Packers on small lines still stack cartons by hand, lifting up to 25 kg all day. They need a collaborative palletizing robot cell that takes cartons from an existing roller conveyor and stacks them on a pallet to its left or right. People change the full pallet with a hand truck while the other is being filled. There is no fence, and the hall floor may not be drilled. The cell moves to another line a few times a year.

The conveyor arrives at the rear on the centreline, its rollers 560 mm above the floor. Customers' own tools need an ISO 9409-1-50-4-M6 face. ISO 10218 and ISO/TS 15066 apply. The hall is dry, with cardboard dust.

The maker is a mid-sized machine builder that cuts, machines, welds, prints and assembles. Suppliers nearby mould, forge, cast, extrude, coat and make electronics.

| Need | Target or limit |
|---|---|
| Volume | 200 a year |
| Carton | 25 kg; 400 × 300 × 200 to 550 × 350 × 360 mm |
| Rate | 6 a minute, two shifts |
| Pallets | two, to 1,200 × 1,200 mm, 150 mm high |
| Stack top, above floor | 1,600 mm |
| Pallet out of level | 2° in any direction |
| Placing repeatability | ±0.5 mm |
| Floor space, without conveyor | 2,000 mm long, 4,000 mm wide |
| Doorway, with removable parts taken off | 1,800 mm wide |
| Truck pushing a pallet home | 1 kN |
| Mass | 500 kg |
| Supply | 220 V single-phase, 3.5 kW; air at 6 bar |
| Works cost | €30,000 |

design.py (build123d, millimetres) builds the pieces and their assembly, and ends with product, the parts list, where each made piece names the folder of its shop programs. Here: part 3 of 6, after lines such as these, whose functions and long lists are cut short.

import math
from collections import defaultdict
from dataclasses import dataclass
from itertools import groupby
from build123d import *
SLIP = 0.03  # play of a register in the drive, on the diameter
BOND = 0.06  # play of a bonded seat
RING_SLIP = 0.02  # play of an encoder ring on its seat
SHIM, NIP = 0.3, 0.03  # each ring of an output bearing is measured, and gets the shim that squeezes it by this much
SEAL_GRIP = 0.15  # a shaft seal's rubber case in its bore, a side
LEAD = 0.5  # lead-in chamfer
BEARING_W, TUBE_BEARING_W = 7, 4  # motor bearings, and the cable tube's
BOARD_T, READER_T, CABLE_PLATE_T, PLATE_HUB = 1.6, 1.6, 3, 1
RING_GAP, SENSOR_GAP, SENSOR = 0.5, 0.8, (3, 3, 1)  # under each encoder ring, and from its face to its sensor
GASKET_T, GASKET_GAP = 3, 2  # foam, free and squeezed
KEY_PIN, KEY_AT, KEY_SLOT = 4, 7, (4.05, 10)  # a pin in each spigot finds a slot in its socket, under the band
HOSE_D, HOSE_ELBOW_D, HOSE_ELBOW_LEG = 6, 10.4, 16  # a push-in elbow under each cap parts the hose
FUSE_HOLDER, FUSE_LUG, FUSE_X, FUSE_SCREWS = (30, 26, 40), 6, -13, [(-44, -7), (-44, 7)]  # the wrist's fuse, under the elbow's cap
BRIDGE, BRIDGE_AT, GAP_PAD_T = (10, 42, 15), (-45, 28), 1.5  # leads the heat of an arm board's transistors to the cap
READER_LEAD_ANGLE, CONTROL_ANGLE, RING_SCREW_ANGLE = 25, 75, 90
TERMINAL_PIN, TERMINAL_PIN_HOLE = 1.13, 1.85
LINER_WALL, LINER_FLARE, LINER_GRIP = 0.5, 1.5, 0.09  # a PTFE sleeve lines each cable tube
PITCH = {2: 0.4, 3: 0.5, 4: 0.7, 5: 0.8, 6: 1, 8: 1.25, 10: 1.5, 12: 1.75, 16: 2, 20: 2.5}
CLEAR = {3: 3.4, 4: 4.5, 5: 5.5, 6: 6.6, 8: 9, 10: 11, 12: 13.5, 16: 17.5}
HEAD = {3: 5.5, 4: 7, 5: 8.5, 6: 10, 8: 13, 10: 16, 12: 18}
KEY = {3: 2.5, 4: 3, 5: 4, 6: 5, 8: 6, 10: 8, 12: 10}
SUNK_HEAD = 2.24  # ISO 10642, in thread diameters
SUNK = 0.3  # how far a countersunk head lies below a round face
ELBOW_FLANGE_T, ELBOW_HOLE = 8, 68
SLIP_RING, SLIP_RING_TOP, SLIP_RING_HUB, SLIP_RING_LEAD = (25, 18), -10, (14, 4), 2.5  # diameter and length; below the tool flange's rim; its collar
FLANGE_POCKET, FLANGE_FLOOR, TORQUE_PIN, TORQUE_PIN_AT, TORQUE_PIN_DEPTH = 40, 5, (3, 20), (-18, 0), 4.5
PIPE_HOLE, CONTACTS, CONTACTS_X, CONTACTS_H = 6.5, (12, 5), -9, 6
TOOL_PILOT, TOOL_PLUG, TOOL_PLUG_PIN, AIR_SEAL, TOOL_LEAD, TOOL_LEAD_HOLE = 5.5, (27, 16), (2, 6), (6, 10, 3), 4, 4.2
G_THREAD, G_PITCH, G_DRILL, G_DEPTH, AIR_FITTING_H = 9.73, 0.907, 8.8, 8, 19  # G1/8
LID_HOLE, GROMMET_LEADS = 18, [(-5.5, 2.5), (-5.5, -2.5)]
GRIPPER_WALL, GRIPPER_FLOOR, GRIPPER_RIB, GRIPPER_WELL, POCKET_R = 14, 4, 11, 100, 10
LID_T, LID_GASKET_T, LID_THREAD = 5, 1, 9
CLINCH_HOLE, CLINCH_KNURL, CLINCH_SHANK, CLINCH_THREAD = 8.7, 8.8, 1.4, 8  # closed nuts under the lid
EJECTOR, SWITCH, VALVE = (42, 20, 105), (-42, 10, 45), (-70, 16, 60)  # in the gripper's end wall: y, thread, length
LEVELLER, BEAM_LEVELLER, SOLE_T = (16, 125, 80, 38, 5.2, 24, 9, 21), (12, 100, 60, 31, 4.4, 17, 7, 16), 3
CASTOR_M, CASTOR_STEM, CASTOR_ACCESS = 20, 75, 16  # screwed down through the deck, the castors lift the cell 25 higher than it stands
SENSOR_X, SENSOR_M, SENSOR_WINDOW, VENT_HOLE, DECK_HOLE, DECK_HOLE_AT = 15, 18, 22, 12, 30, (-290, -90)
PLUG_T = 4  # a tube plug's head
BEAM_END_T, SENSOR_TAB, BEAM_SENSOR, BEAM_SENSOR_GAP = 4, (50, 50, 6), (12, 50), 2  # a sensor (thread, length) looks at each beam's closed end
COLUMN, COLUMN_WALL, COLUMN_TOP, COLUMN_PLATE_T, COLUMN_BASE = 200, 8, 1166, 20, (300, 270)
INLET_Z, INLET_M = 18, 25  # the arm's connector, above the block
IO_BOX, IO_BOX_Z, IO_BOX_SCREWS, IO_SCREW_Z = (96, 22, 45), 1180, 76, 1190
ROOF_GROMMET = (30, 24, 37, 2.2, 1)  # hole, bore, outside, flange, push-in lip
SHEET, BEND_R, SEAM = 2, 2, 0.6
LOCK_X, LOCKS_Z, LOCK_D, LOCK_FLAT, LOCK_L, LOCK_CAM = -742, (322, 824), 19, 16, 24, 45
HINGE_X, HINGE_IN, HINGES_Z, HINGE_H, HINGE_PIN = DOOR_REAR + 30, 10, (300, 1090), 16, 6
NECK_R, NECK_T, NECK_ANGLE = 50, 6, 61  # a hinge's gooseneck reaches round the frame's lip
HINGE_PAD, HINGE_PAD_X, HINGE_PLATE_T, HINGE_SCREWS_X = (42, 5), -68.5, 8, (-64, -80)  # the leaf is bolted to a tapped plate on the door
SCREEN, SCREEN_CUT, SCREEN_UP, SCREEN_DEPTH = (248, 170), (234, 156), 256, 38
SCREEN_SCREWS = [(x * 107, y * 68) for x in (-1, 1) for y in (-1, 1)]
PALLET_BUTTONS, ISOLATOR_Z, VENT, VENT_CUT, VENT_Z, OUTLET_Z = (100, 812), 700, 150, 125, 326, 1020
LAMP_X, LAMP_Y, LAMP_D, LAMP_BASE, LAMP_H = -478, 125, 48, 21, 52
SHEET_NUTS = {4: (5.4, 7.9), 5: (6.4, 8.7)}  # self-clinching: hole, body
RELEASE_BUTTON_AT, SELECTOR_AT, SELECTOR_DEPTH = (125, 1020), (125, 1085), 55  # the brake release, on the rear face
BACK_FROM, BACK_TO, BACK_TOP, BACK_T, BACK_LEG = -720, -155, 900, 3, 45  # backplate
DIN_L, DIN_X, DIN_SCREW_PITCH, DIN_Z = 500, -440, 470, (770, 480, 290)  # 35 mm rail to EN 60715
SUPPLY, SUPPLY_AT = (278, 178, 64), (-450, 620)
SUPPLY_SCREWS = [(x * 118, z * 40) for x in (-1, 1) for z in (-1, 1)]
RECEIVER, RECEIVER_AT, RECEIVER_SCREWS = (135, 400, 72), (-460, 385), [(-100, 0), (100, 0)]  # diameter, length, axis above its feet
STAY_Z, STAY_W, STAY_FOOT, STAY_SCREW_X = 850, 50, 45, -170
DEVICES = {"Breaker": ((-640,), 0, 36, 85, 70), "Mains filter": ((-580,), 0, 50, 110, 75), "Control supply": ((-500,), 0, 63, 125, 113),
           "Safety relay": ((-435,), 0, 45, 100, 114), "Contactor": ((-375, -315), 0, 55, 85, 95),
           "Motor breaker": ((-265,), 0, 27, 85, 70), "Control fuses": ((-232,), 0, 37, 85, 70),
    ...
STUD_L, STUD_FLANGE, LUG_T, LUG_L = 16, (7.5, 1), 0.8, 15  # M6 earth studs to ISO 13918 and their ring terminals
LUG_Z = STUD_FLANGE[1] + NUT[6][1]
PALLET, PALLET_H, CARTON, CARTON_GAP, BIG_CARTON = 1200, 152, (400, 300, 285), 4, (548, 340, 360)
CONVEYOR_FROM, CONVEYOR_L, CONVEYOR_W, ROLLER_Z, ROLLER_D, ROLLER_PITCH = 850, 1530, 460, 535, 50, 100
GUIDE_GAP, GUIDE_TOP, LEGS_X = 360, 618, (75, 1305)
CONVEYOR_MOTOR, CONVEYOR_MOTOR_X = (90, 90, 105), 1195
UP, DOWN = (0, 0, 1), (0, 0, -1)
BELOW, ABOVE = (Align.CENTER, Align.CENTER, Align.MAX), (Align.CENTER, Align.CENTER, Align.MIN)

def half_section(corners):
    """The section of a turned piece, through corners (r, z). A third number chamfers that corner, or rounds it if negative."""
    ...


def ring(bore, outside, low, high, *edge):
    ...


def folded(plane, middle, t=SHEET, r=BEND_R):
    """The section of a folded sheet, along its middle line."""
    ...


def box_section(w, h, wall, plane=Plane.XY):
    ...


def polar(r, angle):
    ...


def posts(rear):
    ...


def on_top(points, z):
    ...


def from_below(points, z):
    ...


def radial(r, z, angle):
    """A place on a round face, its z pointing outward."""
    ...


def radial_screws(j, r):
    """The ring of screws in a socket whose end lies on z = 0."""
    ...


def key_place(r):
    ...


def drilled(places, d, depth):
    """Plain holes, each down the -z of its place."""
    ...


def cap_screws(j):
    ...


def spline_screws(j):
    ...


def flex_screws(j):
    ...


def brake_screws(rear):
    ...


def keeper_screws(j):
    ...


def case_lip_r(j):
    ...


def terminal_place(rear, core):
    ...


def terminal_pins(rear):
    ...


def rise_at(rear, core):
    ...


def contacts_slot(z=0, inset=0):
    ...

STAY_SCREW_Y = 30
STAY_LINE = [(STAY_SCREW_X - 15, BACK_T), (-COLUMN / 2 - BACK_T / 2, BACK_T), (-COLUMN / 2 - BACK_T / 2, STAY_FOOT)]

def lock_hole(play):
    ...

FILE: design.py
def make_backplate_stay():
    with BuildPart() as part:
        extrude(folded(Plane.XY, STAY_LINE, BACK_T, BACK_T), STAY_W / 2, both=True)
        with Locations(Pos(STAY_SCREW_X, BACK_T, 0) * Rot(90, 0, 0), Pos(-COLUMN / 2, STAY_SCREW_Y, 0) * Rot(0, 90, 0)):
            Cylinder(CLEAR[6] / 2 + 0.7, 3 * BACK_T, mode=Mode.SUBTRACT)
    return part.part


# ================================================================ bought for the joints
def turned(*sections):
    """A bought piece that is round all over."""
    with BuildPart() as part:
        for section in sections:
            revolve(section, Axis.Z)
    return part.part


def circular_spline(j):
    with BuildPart() as part:
        revolve(half_section([(0.501 * j.teeth_d, j.spline_z), (j.spline[0] / 2, j.spline_z, LEAD), (j.spline[0] / 2, j.spline_top, LEAD), (0.501 * j.teeth_d, j.spline_top)]), Axis.Z)
        with Locations(*spline_screws(j)):
            Hole(CLEAR[j.spline[3]] / 2)
    return part.part


def flexspline(j):
    r, t, boss_r, low = 0.4965 * j.teeth_d, 0.012 * j.teeth_d, j.boss[0] / 2, j.flex_z + 0.5
    with BuildPart() as part:
        revolve(half_section([(j.boss[1] / 2, j.flex_z), (boss_r, j.flex_z), (boss_r, low), (r - t / 2, low, -3 * t), (r - t / 2, j.spline_z - t), (r, j.spline_z), (r, j.spline_top),
                              (r - 1.5 * t, j.spline_top), (r - 1.5 * t, low + t, -2 * t), (boss_r, low + t), (boss_r, j.nut_z), (j.boss[1] / 2, j.nut_z, 0.3)]), Axis.Z)
        with Locations(*flex_screws(j)):
            Hole(CLEAR[j.boss[4]] / 2)
        with Locations(*keeper_screws(j)):
            Hole(CLEAR[j.keeper[1]] / 2)
    return part.part


def wave_generator(j):
    bore_r, r, race_r, ball_r, middle = j.rear.bearing_d / 2 - 1, 0.475 * j.teeth_d, 0.41 * j.teeth_d, 0.03 * j.teeth_d, (j.spline_z + j.spline_top) / 2
    return turned(half_section([(bore_r, j.spline_z), (r, j.spline_z, LEAD), (r, j.spline_top), (race_r + ball_r, j.spline_top), (race_r + ball_r, middle),
                                (race_r - ball_r, middle), (race_r - ball_r, j.spline_top), (bore_r, j.spline_top, 0.3)]))


def outer_race(outside, width, pitch, rolling_d, edge, seam=False):
    p, h, c, r = pitch / 2 + 0.25, 0.707 * rolling_d, width / 2, outside / 2
    split = [(r, 0.48 * width), (r - 0.4, 0.48 * width), (r - 0.4, 0.52 * width), (r, 0.52 * width)] if seam else []
    return turned(half_section([(p, 0), (r, 0, edge), *split, (r, width, edge), (p, width), (p, c + h), (p + h, c), (p, c - h)]))


def inner_race(bore, width, pitch, rolling_d, edge):
    # Its balls or rollers are drawn as one ridge
    p, h, c = pitch / 2, 0.707 * rolling_d, width / 2
    return turned(half_section([(bore / 2, 0, edge), (p - 0.25, 0), (p - 0.25, c - h), (p, c - h), (p + h, c), (p, c + h), (p - 0.25, c + h), (p - 0.25, width), (bore / 2, width, edge)]))


def roller_outer_ring(j):
    return outer_race(*j.roller[1:], edge=0.05 * j.roller[2], seam=True)


def roller_inner_ring(j):
    return inner_race(j.roller[0], *j.roller[2:], edge=0.05 * j.roller[2])


def shim_sizes(j):
    """Bore and outside, for the inner and for the outer ring."""
    return (j.roller[0], j.seal[0]), (2 * case_lip_r(j), j.roller[1])


def shim(j, bore, outside):
    return turned(ring(bore + 0.2, outside - 0.2, j.shim_top - SHIM, j.shim_top))


def lip_seal(bore, outside, width, wall):
    """Drawn with its lip a little into what it runs on. Its open side faces +z."""
    lip_r, r = bore / 2 - 0.2, outside / 2 + SEAL_GRIP
    return turned(half_section([(lip_r + 0.7 * wall, 0), (r, 0), (r, width, wall / 3), (r - wall, width), (r - wall, wall), (lip_r + 1.5 * wall, wall),
                                (lip_r + 1.5 * wall, width - 0.7 * wall), (lip_r + 0.5 * wall, width - 0.7 * wall), (lip_r, width - 1.3 * wall)]))


def output_seal(j):
    return lip_seal(*j.seal, wall=1.5)


def inner_seal(rear):
    """Between the motor's shaft and the cable tube; it keeps the gear's grease from brake and encoders."""
    return lip_seal(rear.tube_d, *rear.tube_seal, wall=0.9)


def stator(j):
    return turned(ring(j.motor[2], j.motor[0], j.stack_z, j.stack_top, 0.3))


def windings(j):
    bore, outside, tall = j.motor[2] + 2.6, j.motor[0] - 2 * j.motor[5], j.motor[4]
    return turned(ring(bore, outside, j.stack_z - tall, j.stack_z), ring(bore, outside, j.stack_top, j.stack_top + tall))


def rotor(j):
    return turned(ring(j.motor[3], j.motor[2] - 1.2, j.stack_z, j.stack_top, 0.3))


def bearing_outer_ring(rear):
    return outer_race(rear.bearing_od, BEARING_W, (rear.bearing_d + rear.bearing_od) / 2, 2, 0.3)


def bearing_inner_ring(rear):
    return inner_race(rear.bearing_d, BEARING_W, (rear.bearing_d + rear.bearing_od) / 2, 2, 0.3)


def wave_washer(rear):
    # Drawn as the room that its waves take at work
    return turned(ring(rear.bearing_od - 5.5, rear.bearing_od - 2.4, 0, rear.washer_h))


def tube_bearing_outer_ring(rear):
    return outer_race(rear.tube_bearing, TUBE_BEARING_W, (rear.tube_d + rear.tube_bearing) / 2, 1, 0.2)


def tube_bearing_inner_ring(rear):
    return inner_race(rear.tube_d, TUBE_BEARING_W, (rear.tube_d + rear.tube_bearing) / 2, 1, 0.2)


def brake(rear):
    """Friction flange, armature and coil body."""
    bore_r, r, pilot_r, disc_r = rear.bearing_d / 2 + 3, rear.brake_d / 2, rear.bearing_od / 2 + 1.03, rear.post_r - 3
    with BuildPart() as part:
        revolve(half_section([(pilot_r, 0, 0.3), (r, 0), (r, rear.brake_h, LEAD), (bore_r, rear.brake_h), (bore_r, 7.2), (disc_r, 7.2), (disc_r, 2.8), (pilot_r, 2.8)]), Axis.Z)
        with Locations(*brake_screws(rear)):
            Hole(CLEAR[rear.post_m] / 2)
        with Locations(*on_top(posts(rear), rear.brake_h)):
            Hole(rear.post_m / 2, post_stud(rear.post_m) + 1)
    return part.part


def brake_disc(rear):
    with BuildPart() as part:
        revolve(half_section([(0, 3), (rear.post_r - 3.5, 3), (rear.post_r - 3.5, 7), (rear.bearing_d / 2 + 2.5, 7), (rear.bearing_d / 2 + 2.5, 13), (0, 13)]), Axis.Z)
        with BuildSketch():
            Circle(rear.bearing_d / 2 - 0.46)
            Rectangle(rear.bearing_d, rear.flats + 0.08, mode=Mode.INTERSECT)
        extrude(amount=13, mode=Mode.SUBTRACT)
    return part.part


def encoder_ring(rear, bore, outside):
    with BuildPart() as part:
        revolve(ring(bore, outside, 0, rear.ring_h, 0.2), Axis.Z)
        with Locations(radial(outside / 2, rear.ring_h / 2, RING_SCREW_ANGLE)):
            Hole(rear.ring_screw[0] / 2, (outside - bore) / 2 + 1)
    return part.part


def motor_encoder_ring(rear):
    return encoder_ring(rear, rear.ring_seat, rear.rings[1])


def output_encoder_ring(rear):
    return encoder_ring(rear, rear.tube_d + RING_SLIP, rear.rings[0])


def encoder_reader(rear):
    with BuildPart() as part:
        revolve(ring(2 * rear.hub_r, rear.brake_d, 0, READER_T), Axis.Z)
        with Locations((rear.rings[0] / 2 - 2, 0)):  # a sensor over each ring
            Box(*SENSOR, align=BELOW)
        with Locations((0, 2 - rear.rings[1] / 2)):
            Box(*SENSOR[:2], SENSOR[2] + rear.ring_h + RING_GAP, align=BELOW)
        with Locations(*posts(rear)):
            Hole(CLEAR[rear.post_m] / 2)
    return part.part


def connector(depth, width, height):
    """A keyed socket with its plug; the board lies on z = 0."""
    with BuildPart() as part:
        Box(depth, width, height, align=ABOVE)
        chamfer(part.edges().filter_by(Axis.Z).group_by(Axis.Y)[0], 2)
    return part.part


def screw_terminal(rear):
    m, side, height, _ = rear.terminal
    with BuildPart() as part:
        Box(side, side, height, align=ABOVE)
        Hole(m / 2)
        with Locations(*terminal_pins(rear)):
            Box(TERMINAL_PIN, TERMINAL_PIN, 2.5, align=BELOW)
    return part.part


def cable_lug(rear):
    """The core leaves along +x."""
    width, t, length, barrel, bore, crimp = rear.lug
    with BuildPart() as part:
        with BuildSketch():
            Circle(width / 2)
            Rectangle(length - crimp + 1, bore, align=(Align.MIN, Align.CENTER))
            Circle(rear.terminal[0] / 2 + 0.15, mode=Mode.SUBTRACT)
        extrude(amount=t)
        with BuildSketch(Plane.YZ.offset(length)), Locations((0, barrel / 2)):
            Circle(barrel / 2)
            Circle(bore / 2, mode=Mode.SUBTRACT)
        extrude(amount=-crimp)
    return part.part


def control_socket(depth, width, height):
    """With its latching plug; the board lies on z = 0."""
    with BuildPart() as part:
        Box(depth, width, height, align=ABOVE)
    return part.part


def power_plug(rear):
    """A plug in its socket, both in their insulating sleeves."""
    r, half = (size / 2 for size in rear.power_plug)
    return turned(half_section([(0, -half), (r, -half, r / 3), (r, -0.3), (r - 0.5, 0), (r, 0.3), (r, half, r / 3), (0, half)]))


def control_plug(rear):
    """A plug in its socket."""
    with BuildPart() as part:
        Box(*rear.control_plug)
        chamfer(part.edges().filter_by(Axis.Z), 1)
    return part.part


def liner(j):
    r, inner_r, rim_r, low, top = j.rear.bore_r + LINER_GRIP / 2, j.rear.bore_r - LINER_WALL, j.rear.bore_r + LINER_FLARE, j.floor - 1, j.tube_top + LINER_FLARE
    return turned(half_section([(inner_r, low), (r, low), (r, j.tube_top), (rim_r, j.tube_top), (rim_r, top), (inner_r, top, -LINER_FLARE)]))


def make_slip_ring_hub():
    """Stands still with the air pipe; its collar takes a set screw."""
    bore_r, collar_r, low = (HOSE_D + SLIP) / 2, SLIP_RING_HUB[0] / 2, -SLIP_RING[1] - SLIP_RING_HUB[1]
    with BuildPart() as part:
        revolve(half_section([(bore_r, low), (collar_r, low), (collar_r, -SLIP_RING[1] - 0.1), (6, -SLIP_RING[1] - 0.1), (6, 0), (bore_r, 0)]), Axis.Z)
        add(drilled([hub_screw_place(collar_r)], 2, collar_r), mode=Mode.SUBTRACT)
    return part.part


def hub_screw_place(r):
    return radial(r, -SLIP_RING[1] - SLIP_RING_HUB[1] / 2, RING_SCREW_ANGLE)


def make_slip_ring_case():
    """A pin in the tool flange takes it round by its fork."""
    d, length = SLIP_RING
    with BuildPart() as part:
        revolve(ring(12.1, d, -length, 0), Axis.Z)
        with BuildSketch(Plane.XY.offset(-length)):
            with Locations((TORQUE_PIN_AT[0] + 3, 0)):
                Rectangle(8, 7)
            with Locations((TORQUE_PIN_AT[0] - 1, 0)):
                SlotOverall(6, TORQUE_PIN[0] + 0.1, mode=Mode.SUBTRACT)
        extrude(amount=1.5)
        with Locations((-d / 2, 0)):  # its lead leaves here
            Box(9, 4, 5, align=BELOW)
    return part.part


def contact_block(height, tips):
    """Four contacts in a row; tips is how far they stand out when mated."""
    with BuildPart() as part:
        extrude(contacts_slot(inset=BOND / 2), -height)
        if tips:
            with Locations((CONTACTS_X, 0)), GridLocations(0, 2.54, 1, 4):
                Cylinder(0.5, tips, align=ABOVE)
    return part.part


def make_air_fitting():
    with BuildPart() as part:
        add(gland_hexagon(13, 0, 5))
        revolve(half_section([(0, -6), (G_THREAD / 2, -6), (G_THREAD / 2, 0), (5.9, 0), (5.9, AIR_FITTING_H, 1), (0, AIR_FITTING_H)]), Axis.Z)
        with Locations((0, 0, AIR_FITTING_H)):
            CounterBoreHole(2, HOSE_D / 2 + 0.05, 14)
    return part.part


def make_hose_elbow():
    """Its corner lies on the origin, and its legs point to -z and -x."""
    with BuildPart() as part:
        for d, mode in ((HOSE_ELBOW_D, Mode.ADD), (HOSE_D + 0.1, Mode.SUBTRACT)):
            with BuildSketch(Plane.XY.offset(-HOSE_ELBOW_LEG)):
                Circle(d / 2)
            with BuildLine():
                FilletPolyline((0, 0, -HOSE_ELBOW_LEG), (0, 0, 0), (-HOSE_ELBOW_LEG, 0, 0), radius=HOSE_ELBOW_D / 2 + 0.3)
            sweep(mode=mode)
    return part.part


def make_fuse_holder():
    """Its lug lies under the elbow's flange, on z = 0, and its cover stands in the flange's opening."""
    with BuildPart() as part:
        with Locations((FUSE_X, 0, ELBOW_FLANGE_T - 1)):
            Box(*FUSE_HOLDER, align=BELOW)
        with Locations((FUSE_X - FUSE_HOLDER[0] + 4, 0)):
            Box(FUSE_HOLDER[0] - 6, FUSE_HOLDER[1], FUSE_LUG, align=BELOW)
        with Locations(*FUSE_SCREWS):
            Hole(2)
    return part.part


def post_stud(m):
    return 2 * m + 2


def post_thread(length):
    return min(length - 1, 8)


def post(m, length):
    with BuildPart() as part:
        with BuildSketch():
            RegularPolygon(HEAD[m] / 2, 6, major_radius=False)
        extrude(amount=length)
        Cylinder(m / 2, post_stud(m), align=BELOW)
        with Locations((0, 0, length)):
            Hole(m / 2, post_thread(length))
    return part.part


def with_hexagon_socket(section, key, top, depth):
    with BuildPart() as part:
        revolve(section, Axis.Z)
        with BuildSketch(Plane.XY.offset(top)):
            RegularPolygon(key / 2, 6, major_radius=False)
        extrude(amount=-depth, mode=Mode.SUBTRACT)
    return part.part


def socket_screw(m, length):
    return with_hexagon_socket(half_section([(0, -length), (m / 2, -length), (m / 2, 0), (HEAD[m] / 2, 0), (HEAD[m] / 2, m), (0, m)]), KEY[m], m, 0.55 * m)


def countersunk_screw(m, length):
    rim = SUNK_HEAD * m / 2
    return with_hexagon_socket(half_section([(0, -length), (m / 2, -length), (m / 2, m / 2 - rim), (rim, 0), (0, 0)]), 0.6 * m, 0, 0.44 * m)


def button_screw(m, length):
    return with_hexagon_socket(half_section([(0, -length), (m / 2, -length), (m / 2, 0), (0.9 * m, 0), (0.9 * m, 0.15 * m), (0.45 * m, 0.55 * m), (0, 0.55 * m)]), 0.6 * m, 0.55 * m, 0.3 * m)


def set_screw(m, length):
    return with_hexagon_socket(half_section([(0, -length), (m / 2, -length, 0.12 * m), (m / 2, 0), (0, 0)]), m / 2, 0, 0.65 * m)


def spring_pin(d, length):
    """ISO 8752, drawn as it sits in its hole."""
    wall = d / 5
    with BuildPart() as part:
        revolve(half_section([(d / 2 - wall, -length), (d / 2, -length, wall / 2), (d / 2, 0, wall / 2), (d / 2 - wall, 0)]), Axis.Z)
        with Locations((d / 2, 0)):
            Box(d, 0.6 * wall, length, align=BELOW, mode=Mode.SUBTRACT)
    return part.part


def sheet_nut(m):
    hole, body = SHEET_NUTS[m]
    return turned(half_section([(m / 2, -0.9), (hole / 2, -0.9), (hole / 2, 0), (body / 2, 0), (body / 2, 2), (m / 2, 2)]))


def dowel(d, length):
    return turned(half_section([(0, 0), (d / 2, 0, LEAD), (d / 2, length, LEAD), (0, length)]))


def nut(d, across, height, top=0):
    with BuildPart() as part:
        with BuildSketch(Plane.XY.offset(top)):
            RegularPolygon(across / 2, 6, major_radius=False)
            Circle(d / 2, mode=Mode.SUBTRACT)
        extrude(amount=-height)
    return part.part


# ================================================================ bought for tool, plinth and cabinet; a panel's face lies on z = 0
def make_ejector():
    _, m, length = EJECTOR
    return turned(half_section([(0, -length), (6, -length), (6, 12 - length), (m / 2 - 1.5, 12 - length), (m / 2 - 1.5, -GRIPPER_WALL),
                                (m / 2, -GRIPPER_WALL), (m / 2, 0), (12, 0), (12, 4, 1), (0, 4)]))


def vented_unit(m, length, d):
    """Screwed into the gripper's wall from inside; the outside air reaches it through its stud."""
    return turned(half_section([(0, -length), (d / 2, -length, 1), (d / 2, -GRIPPER_WALL), (m / 2, -GRIPPER_WALL), (m / 2, -2), (0, -2)]))


def make_vacuum_switch():
    return vented_unit(*SWITCH[1:], 16)


def make_release_valve():
    return vented_unit(*VALVE[1:], 20)


def make_clinch_nut():
    return turned(half_section([(0, -CLINCH_THREAD - 3), (5.5, -CLINCH_THREAD - 3, 1), (5.5, 0), (CLINCH_KNURL / 2, 0), (CLINCH_KNURL / 2, CLINCH_SHANK, 0.2), (3, CLINCH_SHANK),
                                (3, -CLINCH_THREAD), (0, -CLINCH_THREAD)]))

def make_lid_grommet():
    """Seals the gripper's chamber round the hose and the two leads."""
    r, low = LID_HOLE / 2 + 0.7, -LID_T
    with BuildPart() as part:
        revolve(half_section([(0, low - 2), (r - 1.2, low - 2), (r + 0.5, low), (r, low), (r, 0), (r + 2, 0), (r + 2, 2, -0.8), (0, 2)]), Axis.Z)
        Hole(HOSE_D / 2)
        with Locations(*GROMMET_LEADS):
            Hole(TOOL_LEAD / 2)
    return part.part


def leveller_stud(m, stud, base, height, rim, across, hexagon, ball):
    centre = SOLE_T + 3 + ball / 2 - height
    with BuildPart() as part:
        Cylinder(m / 2, stud, align=ABOVE)
        chamfer(part.edges().sort_by(Axis.Z)[-1], 0.6 * PITCH[m])
        with BuildSketch():
            RegularPolygon(across / 2, 6, major_radius=False)
        extrude(amount=-hexagon)
        with Locations((0, 0, centre)):
            Sphere(ball / 2)
            Cylinder(0.29 * ball, -hexagon - centre, align=ABOVE)
        with BuildSketch(Plane.XY.offset(stud)):  # a key sets it from above
            RegularPolygon(m / 4, 6, major_radius=False)
        extrude(amount=-m / 2, mode=Mode.SUBTRACT)
    return part.part


def leveller_base(m, stud, base, height, rim, across, hexagon, ball):
    centre = SOLE_T + 3 + ball / 2 - height
    low, top = SOLE_T - height, centre + 0.24 * ball
    with BuildPart() as part:
        revolve(half_section([(0, low), (base / 2, low), (base / 2, low + rim, -0.4 * rim), (0.85 * ball, top - 0.2 * ball), (0.72 * ball, top), (0, top)]), Axis.Z)
        with Locations((0, 0, centre)):
            Sphere(ball / 2 + 0.1, mode=Mode.SUBTRACT)
    return part.part


def leveller_sole(m, stud, base, height, *_):
    with BuildPart() as part:
        with Locations((0, 0, -height)):
            Cylinder(base / 2 - 1, SOLE_T, align=ABOVE)
    return part.part


def make_castor_fork():
    with BuildPart() as part:
        Cylinder(CASTOR_M / 2, CASTOR_STEM, align=ABOVE)
        with BuildSketch(Plane.XY.offset(CASTOR_STEM)):
            RegularPolygon(CASTOR_M / 4, 6, major_radius=False)
        extrude(amount=-CASTOR_M / 2, mode=Mode.SUBTRACT)
        Cylinder(30, 16, align=BELOW)
        with BuildSketch(Plane.XZ):
            Polygon((-20, -14), (0, -72), (42, -72), (22, -14), align=None)
        extrude(amount=19, both=True)
        with Locations((10, 0, -18)):
            Box(100, 31, 80, align=BELOW, mode=Mode.SUBTRACT)
        with Locations((28, 0, -62.5)):
            Cylinder(4, 38, rotation=(90, 0, 0))
    return part.part


def make_castor_wheel():
    with BuildPart() as part:
        with Locations((28, 0, -62.5)):
            Cylinder(37.5, 30, rotation=(90, 0, 0))
            Cylinder(4.05, 30, rotation=(90, 0, 0), mode=Mode.SUBTRACT)
    return part.part


def tube_plug(w, h, wall):
    with BuildPart() as part:
        with BuildSketch():
            RectangleRounded(w, h, 2 * wall)
        extrude(amount=PLUG_T)
        extrude(box_section(w - 2 * wall + 0.08, h - 2 * wall + 0.08, wall / 2), -20)
    return part.part


def make_pallet_sensor():
    return turned(half_section([(0, -60), (SENSOR_M / 2, -60, 1), (SENSOR_M / 2, 0), (13, 0), (13, 6), (6, 6), (6, 18), (0, 18)]))


def make_beam_sensor():
    m, length = BEAM_SENSOR
    return turned(half_section([(0, -length), (m / 2, -length, 1), (m / 2, 0), (9, 0), (9, 6), (4, 6), (4, 18), (0, 18)]))


def make_arm_connector():
    return turned(half_section([(0, -16), (INLET_M / 2, -16), (INLET_M / 2, 0), (16, 0), (16, 8, 1), (13, 8), (13, 62, 2), (0, 62)]))


def make_io_box():
    with BuildPart() as part:
        Box(IO_BOX[0], IO_BOX[2], IO_BOX[1], align=(Align.CENTER, Align.MIN, Align.MIN))
        fillet(part.edges().filter_by(Axis.Y).group_by(Axis.Z)[-1], 5)
        with Locations(*[(side * IO_BOX_SCREWS / 2, IO_SCREW_Z - IO_BOX_Z, IO_BOX[1]) for side in (-1, 1)]):
            CounterBoreHole(CLEAR[4] / 2, 4, 4.5)
        with Locations(Pos(IO_BOX[0] / 2, IO_BOX[2] / 2, IO_BOX[1] / 2 - 2) * Rot(0, 90, 0)), GridLocations(0, 20, 1, 2):  # two M12 sockets
            Hole(6, 5)
            Cylinder(4, 5, align=BELOW)
    return part.part


def make_gap_pad():
    with BuildPart() as part:
        Box(*BRIDGE[:2], GAP_PAD_T, align=BELOW)
    return part.part


def cable_bush(hole, wall):
    r, bore_r, rim_r, barb_z = hole / 2 - 0.1, hole / 2 - 1.25, hole / 2 + 1.25, -wall - 0.1
    with BuildPart() as part:
        revolve(half_section([(bore_r, barb_z - 4), (r - 0.4, barb_z - 4), (r + 0.5, barb_z), (r, barb_z), (r, 0), (rim_r, 0), (rim_r, 1.2, 0.4), (bore_r, 1.2, 0.4)]), Axis.Z)
        with PolarLocations(r, 4):  # slits, so that the barb can give
            Box(4, hole / 6, 5 - barb_z, align=BELOW, mode=Mode.SUBTRACT)
    return part.part


def make_earth_stud():
    across, height = STUD_FLANGE
    return turned(half_section([(0, 0), (across / 2, 0), (across / 2, height), (3, height), (3, STUD_L, 0.6), (0, STUD_L)]))


def make_ring_terminal():
    """The wire leaves along +x."""
    with BuildPart() as part:
        with BuildSketch():
            Circle(6)
            Rectangle(LUG_L - 4, 3.4, align=(Align.MIN, Align.CENTER))
            Circle(3.2, mode=Mode.SUBTRACT)
        extrude(amount=LUG_T)
        with BuildSketch(Plane.YZ.offset(LUG_L)), Locations((0, 2)):
            Circle(2)
            Circle(1.2, mode=Mode.SUBTRACT)
        extrude(amount=-4.8)
    return part.part


def make_roof_grommet():
    hole, bore, outside, flange, lip = ROOF_GROMMET
    r, out, low, edge = hole / 2, outside / 2, -SHEET - flange, -0.4 * flange
    return turned(half_section([(bore / 2, low, edge / 2), (r - lip, low), (r + lip, -SHEET), (r, -SHEET), (r, 0), (out, 0, edge), (out, flange, edge), (bore / 2, flange, edge / 2)]))


def make_touchscreen():
    with BuildPart() as part:
        with BuildSketch():
            RectangleRounded(*SCREEN, 2)
        extrude(amount=2)
        with BuildSketch():
            RectangleRounded(SCREEN_CUT[0] - 1, SCREEN_CUT[1] - 1, 2)
        extrude(amount=-SCREEN_DEPTH)
        with Locations(*from_below(SCREEN_SCREWS, -SCREEN_DEPTH)):
            Hole(2, 8)
    return part.part


def make_screen_clamp():
    """A tray that the screws draw against the panel's back."""
    with BuildPart() as part:
        with Locations((0, 0, -SHEET)):
            Box(*SCREEN, SCREEN_DEPTH, align=BELOW)
            Box(SCREEN[0] - 4, SCREEN[1] - 4, SCREEN_DEPTH - SHEET, align=BELOW, mode=Mode.SUBTRACT)
            Box(SCREEN[0] - 50, SCREEN[1] - 50, SCREEN_DEPTH, align=BELOW, mode=Mode.SUBTRACT)
        with Locations(*SCREEN_SCREWS):
            Hole(CLEAR[4] / 2)
    return part.part


BUTTON_TABS = [(-5.5, 0), (0, 0), (5.5, 0), (0, -5.5), (0, 5.5)]
BUTTON_DEPTH, STOP_DEPTH = 37, 47


def make_push_button_body():
    with BuildPart() as part:
        revolve(half_section([(0, -30), (10, -30), (10, -16), (11, -16), (11, 0), (12.5, 0), (12.5, 2.2, 0.8), (9.7, 2.2), (9.7, 1.95), (8.6, 1.95), (8.6, -3.4), (0, -3.4)]), Axis.Z)
        with Locations(*on_top(BUTTON_TABS, -BUTTON_DEPTH)):
            Box(0.5, 2.8, 7, align=ABOVE)
        with Locations(*on_top(BUTTON_TABS, 2 - BUTTON_DEPTH)):
            Cylinder(0.6, 1, rotation=(0, 90, 0), mode=Mode.SUBTRACT)
    return part.part


def make_push_button_cap():
    return turned(half_section([(0, -0.3), (8.5, -0.3), (8.5, 2.5, -0.25), (0, 2.5)]))


def make_stop_button_body():
    return turned(half_section([(0, -13), (11, -13), (11, 0), (14.75, 0), (14.75, 11, -1.2), (9.17, 11), (9.17, 5), (0, 5)]))


def make_stop_button_head():
    with BuildPart() as part:
        revolve(half_section([(0, 10.2), (9.02, 10.2), (9.02, 20), (15, 20, -1.5), (15, 39, -9.5), (0, 39)]), Axis.Z)
        with BuildSketch(Plane.XY.offset(39)):  # arrows that show the way to turn
            for angle in (0, 120, 240):
                SlotArc(CenterArc((0, 0), 5.7, angle, 60), 1.05)
                with Locations(Pos(*polar(5.7, angle)) * Rot(0, 0, angle + 30)):
                    RegularPolygon(2.1, 3)
        extrude(amount=-0.7, mode=Mode.SUBTRACT)
    return part.part


def make_stop_button_nut():
    with BuildPart() as part:
        revolve(ring(22, 29, -SHEET - 6, -SHEET), Axis.Z)
        with PolarLocations(14.5, 12):
            Hole(1.45)
    return part.part


def switch_block(w, h, depth):
    """Contact block that screws onto a control's barrel from behind."""
    with BuildPart() as part:
        with Locations((0, 0, -SHEET)):
            Box(w, h, depth - SHEET, align=BELOW)
            Hole(11, 18)
    return part.part


def make_stop_button_contacts():
    with BuildPart() as part:
        with BuildSketch(Plane.XY.offset(-13)):
            RectangleRounded(29.5, 29.5, 2)
        extrude(amount=-6)
        with Locations((0, 0, -STOP_DEPTH)):
            with GridLocations(10, 0, 2, 1):
                Box(9.7, 38, 28, align=ABOVE)
            with GridLocations(10, 38, 2, 2), Locations((0, 0, 8)):  # the wire goes in at the block's end
                Box(4.5, 12, 4.5, mode=Mode.SUBTRACT)
            with GridLocations(10, 28, 2, 2):
                Cylinder(3.25, 6, mode=Mode.SUBTRACT)
                with Locations((0, 0, 2.2)):  # terminal screw
                    Cylinder(2.75, 2.4)
                with Locations((0, 0, 1)):
                    Box(5.5, 1, 1.6, mode=Mode.SUBTRACT)
    return part.part


def make_usb_port():
    with BuildPart() as part:
        revolve(half_section([(0, -24), (11, -24), (11, 0), (0, 0)]), Axis.Z)
        with BuildSketch():
            RectangleRounded(26, 31, 3)
        extrude(amount=3)
        with Locations((0, 0, 3)):
            Box(13, 5.5, 9, align=BELOW, mode=Mode.SUBTRACT)
    return part.part


def make_isolator_plate():
    with BuildPart() as part:
        revolve(half_section([(0, -18), (11, -18), (11, 0), (0, 0)]), Axis.Z)
        with BuildSketch():
            RectangleRounded(62, 62, 3)
        extrude(amount=11)
        with Locations((0, 0, 11)):
            Hole(4.05, 14)
    return part.part


def make_isolator_knob():
    with BuildPart() as part:
        revolve(half_section([(0, -3), (4, -3), (4, 11), (25, 11), (25, 24, 2), (0, 24)]), Axis.Z)
        with Locations((0, 0, 20)):
            Box(14, 48, 26, align=ABOVE)
        fillet(part.edges().group_by(Axis.Z)[-1], 2)
    return part.part


def make_isolator_switch():
    return switch_block(52, 60, 65)


def make_selector_body():
    return turned(half_section([(0, -18), (11, -18), (11, 0), (15, 0), (15, 5, 1), (4.05, 5), (4.05, -3), (0, -3)]))


def make_selector_knob():
    with BuildPart() as part:
        revolve(half_section([(0, -3), (4, -3), (4, 5), (12, 5), (12, 11, 1), (0, 11)]), Axis.Z)
        with Locations((0, 0, 9)):
            Box(7, 22, 14, align=ABOVE)
        fillet(part.edges().group_by(Axis.Z)[-1], 1.5)
    return part.part


def make_selector_switch():
    return switch_block(36, 36, SELECTOR_DEPTH)


def make_lamp_base():
    return turned(half_section([(0, -24), (9, -24), (9, -16), (11, -16), (11, 0), (LAMP_D / 2, 0), (LAMP_D / 2, LAMP_BASE, 0.8), (0, LAMP_BASE)]))


def make_lamp_dome():
    return turned(half_section([(0, LAMP_BASE), (LAMP_D / 2 - 1, LAMP_BASE), (LAMP_D / 2 - 1, LAMP_H, -21), (0, LAMP_H)]))


def vent(depth):
    """Louvred grille on a frame that snaps into the cut-out."""
    inside = VENT_CUT - 0.4
    with BuildPart() as part:
        Box(VENT, VENT, 5, align=ABOVE)
        with BuildSketch():
            RectangleRounded(inside, inside, 2)
            Rectangle(inside - 3, inside - 3, mode=Mode.SUBTRACT)
        extrude(amount=-depth)
        with GridLocations(0, 9, 1, 15):
            Box(VENT - 14, 4, 2 * 5 + 1, mode=Mode.SUBTRACT, align=(Align.CENTER, Align.CENTER, Align.MIN))
        with BuildSketch(Plane.XZ):
            Polygon((inside / 2 - 1, -SHEET), (inside / 2 - 1, -SHEET - 6), (inside / 2, -SHEET - 6), (inside / 2 + 0.8, -SHEET), align=None)
            mirror(about=Plane.YZ)
        extrude(amount=10, both=True)
    return part.part


def make_fan():
    with BuildPart() as part:
        with Locations((0, 0, -20)):
            Box(VENT_CUT - 3.4, VENT_CUT - 3.4, 25, align=BELOW)
            Hole(58)
            Cylinder(21, 25, align=BELOW)
        with Locations((0, 0, -32)), PolarLocations(38, 7):
            Box(42, 24, 1.5, rotation=(30, 0, 0))
    return part.part


def gland_hexagon(across, low, height):
    with BuildPart() as part:
        revolve(half_section([(0, low), (0.578 * across, low), (0.578 * across, low + height, 0.05 * across), (0, low + height)]), Axis.Z)
        with BuildSketch(Plane.XY.offset(low)):
            RegularPolygon(across / 2, 6, major_radius=False)
        extrude(amount=height, mode=Mode.INTERSECT)
    return part.part


def make_gland_body():
    with BuildPart() as part:
        add(gland_hexagon(25, 1, 5.5))
        revolve(half_section([(0, -8), (10, -8, 0.7), (10, 1.5), (10.6, 1.5), (10.6, 17.82), (0, 17.82)]), Axis.Z)
        with Locations((0, 0, 17.82)):
            CounterBoreHole(6.9, 8.6, 11.32)
    return part.part


def make_gland_seal():
    return turned(half_section([(6.5, 6.5), (8.55, 6.5), (8.55, 18.9), (7.1, 25.11), (6.5, 25.11)]), ring(20.2, 25, 0, 1))


def make_gland_dome_nut():
    with BuildPart() as part:
        add(gland_hexagon(25, 7.5, 9.78))
        with BuildSketch(Plane.XZ):
            with BuildLine():
                Polyline((7.7, 27), (0, 27), (0, 7.5), (12, 7.5), (12, 18.9))
                RadiusArc((12, 18.9), (7.7, 27), -10.5)
            make_face()
        revolve(axis=Axis.Z)
        revolve(half_section([(0, 6.5), (10.65, 6.5), (10.65, 18.09), (8.6, 19), (7.2, 25.11), (7.2, 28), (0, 28)]), Axis.Z, mode=Mode.SUBTRACT)
    return part.part


def make_gland_nut():
    with BuildPart() as part:
        add(gland_hexagon(26, SHEET, 6), rotation=(180, 0, 0))
        Hole(10.05)
    return part.part


def make_air_inlet():
    """G1/2 bulkhead with a coupling's nipple."""
    return turned(half_section([(3, -16), (10.5, -16), (10.5, 0), (14, 0), (14, 12), (7, 12), (7, 26), (5, 28), (6, 32), (5, 42), (3, 42)]))


def make_lock_barrel():
    with BuildPart() as part:
        extrude(lock_hole(0), -LOCK_L)
        revolve(half_section([(0, 0), (11.5, 0), (11.5, 2.5, 1), (0, 2.5)]), Axis.Z)
        Hole(6.55)
    return part.part


def make_lock_cam():
    # The fitter cranks the cam until it draws the door against its stop; it is drawn flat
    root = -LOCK_L - 0.2
    with BuildPart() as part:
        with BuildSketch(Plane.XY.offset(root)):
            Circle(8)
            Rectangle(LOCK_CAM, 16, align=(Align.MIN, Align.CENTER))
            fillet(vertices().group_by(Axis.X)[-1], 3)
        extrude(amount=-2)
        with BuildSketch(Plane.XY.offset(root)):  # the cam's screw
            RegularPolygon(4, 6, major_radius=False)
        extrude(amount=-5.5)
        with Locations((0, 0, 2.5)):
            Cylinder(6.5, 2.5 - root, align=BELOW)
            Box(2.3, 7.8, 16.5, align=BELOW, mode=Mode.SUBTRACT)  # keyway
    return part.part


def make_hinge_pin_leaf():
    """The pin lies on the z axis, +y points into the cabinet and the door lies at -x."""
    wall = SHEET - HINGE_IN
    with BuildPart() as part:
        with BuildSketch():
            Polygon((-HINGE_PIN, wall), (20, wall), (20, 2), (HINGE_PIN, HINGE_PIN), (-HINGE_PIN, HINGE_PIN), align=None)
        extrude(amount=HINGE_H / 2 + 6, both=True)
        Box(22, 2 * HINGE_IN, HINGE_H + 0.2, mode=Mode.SUBTRACT)
        Cylinder(HINGE_PIN / 2, HINGE_H + 1)
    return part.part


def hinge_screws():
    return [Pos(x, SHEET - HINGE_IN + HINGE_PLATE_T + HINGE_PAD[1]) * Rot(-90, 0, 0) for x in HINGE_SCREWS_X]


def make_hinge_eye_leaf():
    with BuildPart() as part:
        with BuildSketch():
            SlotArc(CenterArc((0, 0), NECK_R, NECK_ANGLE, 176 - NECK_ANGLE), NECK_T)
            SlotCenterPoint(polar(NECK_R / 2, NECK_ANGLE), (0, 0), NECK_T)
            Circle(HINGE_PIN)
            with Locations((HINGE_PAD_X, SHEET - HINGE_IN + HINGE_PLATE_T)):
                Rectangle(*HINGE_PAD, align=(Align.CENTER, Align.MIN))
            Circle(HINGE_PIN / 2 + 0.05, mode=Mode.SUBTRACT)
        extrude(amount=HINGE_H / 2, both=True)
        with Locations(*hinge_screws()):
            Hole(CLEAR[6] / 2, HINGE_PAD[1])
    return part.part


def make_hinge_plate():
    with BuildPart() as part:
        with Locations((HINGE_PAD_X, SHEET - HINGE_IN)):
            Box(HINGE_PAD[0], HINGE_PLATE_T, HINGE_H, align=(Align.CENTER, Align.MIN, Align.CENTER))
        with Locations(*hinge_screws()):
            Hole(3)
    return part.part


def make_din_rail():
    with BuildPart() as part:
        with BuildSketch(Plane.YZ):
            Polygon((0, 0), (13.5, 0), (13.5, 6.5), (17.5, 6.5), (17.5, 7.5), (12.5, 7.5), (12.5, 1), (0, 1), align=None)
            mirror(about=Plane.YZ)
        extrude(amount=DIN_L / 2, both=True)
        with GridLocations(DIN_SCREW_PITCH, 0, 2, 1):
            Hole(CLEAR[5] / 2)
    return part.part


def device(name):
    """A case that snaps on the rail, with a row of terminals above and below."""
    w, h, depth = DEVICES[name][2:]
    with BuildPart() as part:
        with Locations((0, 0, 7.5)):
            Box(w, h, 0.7 * depth - 7.5, align=ABOVE)
            Box(w, h - 30, depth - 7.5, align=ABOVE)
            with GridLocations(0, 36.2, 1, 2):
                Box(14, 4, 14, align=ABOVE, mode=Mode.SUBTRACT)
        with BuildSketch(Plane.YZ):  # two spring hooks
            Polygon((17.5, 22), (17.5, 6.5), (16.9, 6.5), (17.7, 4.5), (18.7, 4.5), (18.7, 22), align=None)
            mirror(about=Plane.YZ)
        extrude(amount=6, both=True)
        with Locations((0, 0, 0.7 * depth)), GridLocations(15, h - 15, max(int(w // 20), 1), 2):
            Hole(2.5, 4)
    return part.part


def make_motor_supply():
    with BuildPart() as part:
        Box(*SUPPLY, align=ABOVE)
        with Locations(*from_below(SUPPLY_SCREWS, 0)):
            Hole(2, 8)
        with Locations((0, 0, SUPPLY[2])), GridLocations(16, 0, 12, 1):
            Box(6, SUPPLY[1] - 60, 2, align=BELOW, mode=Mode.SUBTRACT)
    return part.part


def make_air_receiver():
    """It lies along x, on two tapped feet."""
    d, length, height = RECEIVER
    with BuildPart() as part:
        with Locations((0, 0, height)):
            Cylinder(d / 2, length, rotation=(0, 90, 0))
            fillet(part.edges().filter_by(GeomType.CIRCLE), d / 3)
            Cylinder(11, length + 20, rotation=(0, 90, 0))
        with Locations(*RECEIVER_SCREWS):
            Box(30, 70, height / 3, align=ABOVE)
        with Locations(*from_below(RECEIVER_SCREWS, 0)):
            Hole(3, 11)
    return part.part


# ================================================================ what the cell works on
def make_pallet():
    with BuildPart() as part:
        Box(PALLET, PALLET, PALLET_H, align=ABOVE)
        with GridLocations(0, 490, 1, 2):
            Box(PALLET, 314, 105, align=ABOVE, mode=Mode.SUBTRACT)
        with Locations((0, 0, 38)), GridLocations(610, 0, 2, 1):
            Box(250, PALLET, 67, align=ABOVE, mode=Mode.SUBTRACT)
    return part.part


def carton(length, width, height):
    with BuildPart() as part:
        Box(length, width, height, align=ABOVE)
        chamfer(part.edges(), 2)
    return part.part


def make_carton():
    return carton(CARTON[0] - CARTON_GAP, CARTON[1] - CARTON_GAP, CARTON[2])


def make_big_carton():
    return carton(*BIG_CARTON)


def make_conveyor_frame():
    side_y = CONVEYOR_W / 2 - 20
    with BuildPart() as part:
        with Locations((CONVEYOR_L / 2, 0, ROLLER_Z + ROLLER_D / 2)), GridLocations(0, 2 * side_y, 1, 2):
            Box(CONVEYOR_L, 40, 85, align=BELOW)
        with Locations((sum(LEGS_X) / 2, 0, 260)), GridLocations(0, 2 * side_y, 1, 2):
            Box(LEGS_X[1] - LEGS_X[0], 30, 35)
        for x in LEGS_X:
            with Locations((x, 0, 190)):
                Box(35, 2 * side_y, 35)
            with Locations((x, 0, 0)), GridLocations(0, 2 * side_y, 1, 2):
                Cylinder(36, 30, align=ABOVE)
                Cylinder(8, 90, align=ABOVE)
            with Locations((x, 0, 85)), GridLocations(0, 2 * side_y, 1, 2):
                Box(80, 38, ROLLER_Z - 100, align=ABOVE)
    return part.part


def make_conveyor_roller():
    with BuildPart() as part:
        Cylinder(ROLLER_D / 2, CONVEYOR_W - 80, rotation=(90, 0, 0))
    return part.part


def make_conveyor_guide():
    with BuildPart() as part:
        Box(CONVEYOR_L, 22, GUIDE_TOP - ROLLER_Z - ROLLER_D / 2, align=(Align.MIN, Align.CENTER, Align.MIN))
    return part.part


def make_conveyor_motor():
    with BuildPart() as part:
        Box(*CONVEYOR_MOTOR, align=BELOW)
    return part.part


def make_carton_sensor():
    with BuildPart() as part:
        Box(32, 16, 45, align=ABOVE)
    return part.part


# ================================================================ where each copy sits, what joins it, and when it goes in
PLACES, BODIES, JOINS, GROUPS, FASTENERS = defaultdict(list), defaultdict(list), [], [], {}
STANDARDS = {"Socket screw": "ISO4762", "Countersunk screw": "ISO10642", "Button screw": "ISO7380", "Set screw": "ISO4026"}


def frame(origin, x, z):
    return Location(Plane(origin, x_dir=x, z_dir=z))


def point(place, x=0, y=0, z=0):
    return (place * Pos(x, y, z)).position


def way(place, direction=UP):
    return [round(v, 6) for v in point(place, *direction) - point(place)]


def put(name, body, place):
    PLACES[name].append(place)
    BODIES[body].append(copy := f"{name}-{len(PLACES[name])}")
    return copy


def join(kind, first, *others):
    JOINS.extend([first, other, kind] for other in others)


def step(copies, direction=None, travel=0, place=Pos()):
    copies = [copies] if isinstance(copies, str) else list(copies)
    return {"put": copies, "from": way(place, direction), "travel": travel} if direction else {"put": copies}


def by_path(copy, *moves):
    return {"put": [copy], "path": [list(move) for move in moves]}


def group(name, steps):
    GROUPS.append({"group": name, "steps": steps})
    return "@" + name


def screw(kind, m, length, body, place):
    name = f"{kind} M{m}x{length}, thread lock"  # the arm shakes all of them, at every cycle
    FASTENERS[name] = {"bought": f"{STANDARDS[kind]} M{m}x{length}"}
    return put(name, body, place)


def screws(kind, m, length, body, places):
    """Places screws, and gives the steps that drive them."""
    by_way = defaultdict(list)
    for place in places:
        by_way[tuple(way(place))].append(screw(kind, m, length, body, place))
    return [step(copies, direction, length + 2) for direction, copies in by_way.items()]


def pin(d, length, body, place, *held_in):
    """Places a spring pin, and gives the step that drives it."""
    name = f"Spring pin {d}x{length}"
    FASTENERS[name] = {"bought": f"slotted spring pin ISO 8752 {d} x {length}, heavy duty", "material": "spring steel", "finish": "blackened steel", "grams": round(0.004 * d * d * length, 1)}
    join("press", copy := put(name, body, place), *held_in)
    return step(copy, UP, length + 2, place)


def key(j, body, socket, spigot):
    return pin(KEY_PIN, j.key_pin, body, socket * key_place(j.band_r - 0.7), spigot)


def socket_screws(j, body, socket, band_name=None):
    """The radial screws of a socket, and the band over them."""
    steps = screws("Countersunk screw", j.radial_m, j.radial_screw, body, [socket * place for place in radial_screws(j, j.band_r - SUNK)])
    return steps + [{"put": [put(band_name or f"{j.name} band", body, socket)], "in_place": "opened"}]


def fit_bush(name, wall, at):
    bush = put(name, "frame", at)
    join("snap", bush, wall)
    return step(bush, UP, 25, at)


def clinch(m, sheet, places):
    """Nuts pressed into a sheet from behind, before it is welded."""
    nuts = [put(f"Sheet nut M{m}", "frame", place) for place in places]
    join("press", sheet, *nuts)
    return group(sheet, [step(sheet), step(nuts, UP, 10, places[0])])


def earth_stud(body, sheet, at):
    """Welded on before coating, and masked. The ring terminal lies between two nuts."""
    stud = put("Earth stud", body, at)
    join("weld", stud, sheet)
    stack = [put(name, body, at * Pos(0, 0, z)) for name, z in (("Nut M6", STUD_FLANGE[1]), ("Ring terminal", LUG_Z), ("Nut M6", LUG_Z + LUG_T))]
    return [step(copy, UP, 20, at) for copy in (stud, *stack)]


def post_name(m, length):
    return f"Post M{m}x{length}"


def lug_places(j, core):
    """Two lugs lie on each terminal: the lower points to the board's notch, the upper to the cable tube."""
    rear, (x, y, _) = j.rear, terminal_place(j.rear, core).position
    return [frame((x, y, j.board_top + rear.terminal[2] + k * rear.lug[1]), (u - x, v - y, 0), UP) for k, (u, v) in enumerate((rise_at(rear, core), rear.lanes[core]))]


def socket_places(j):
    """The control cable's socket on the board, for the tube, and the one under it, for the branch."""
    tube_r, branch_r = j.rear.sockets_r
    return [Rot(0, 0, CONTROL_ANGLE) * place for place in (Pos(tube_r, 0, j.board_top), Pos(branch_r, 0, j.board_z) * Rot(180, 0, 0))]


def close_cap(j, body, at, cools=False):
    lid, gasket = put(f"{j.name} cap", body, at * Pos(0, 0, j.cap_z)), put(f"{j.name} cap gasket", body, at * Pos(0, 0, j.ceiling - GASKET_T))
    join("glue", gasket, lid)  # self-adhesive
    steps = [step(lid), step(gasket, DOWN, 10, at)]
    if cools:
        bridge, pad = (put(name, body, at * Pos(*BRIDGE_AT, j.ceiling - drop)) for name, drop in (("Heat bridge", 0), ("Gap pad", BRIDGE[2])))
        join("glue", bridge, lid, pad)  # thermal adhesive
        steps += [step(bridge, DOWN, 20, at), step(pad, DOWN, 10, at)]
    return [step(group(lid, steps), UP, 40, at), *screws("Button screw", j.rear.post_m, j.rear.cap_screw, body, [at * place for place in on_top(cap_screws(j), j.cap_seat)])]
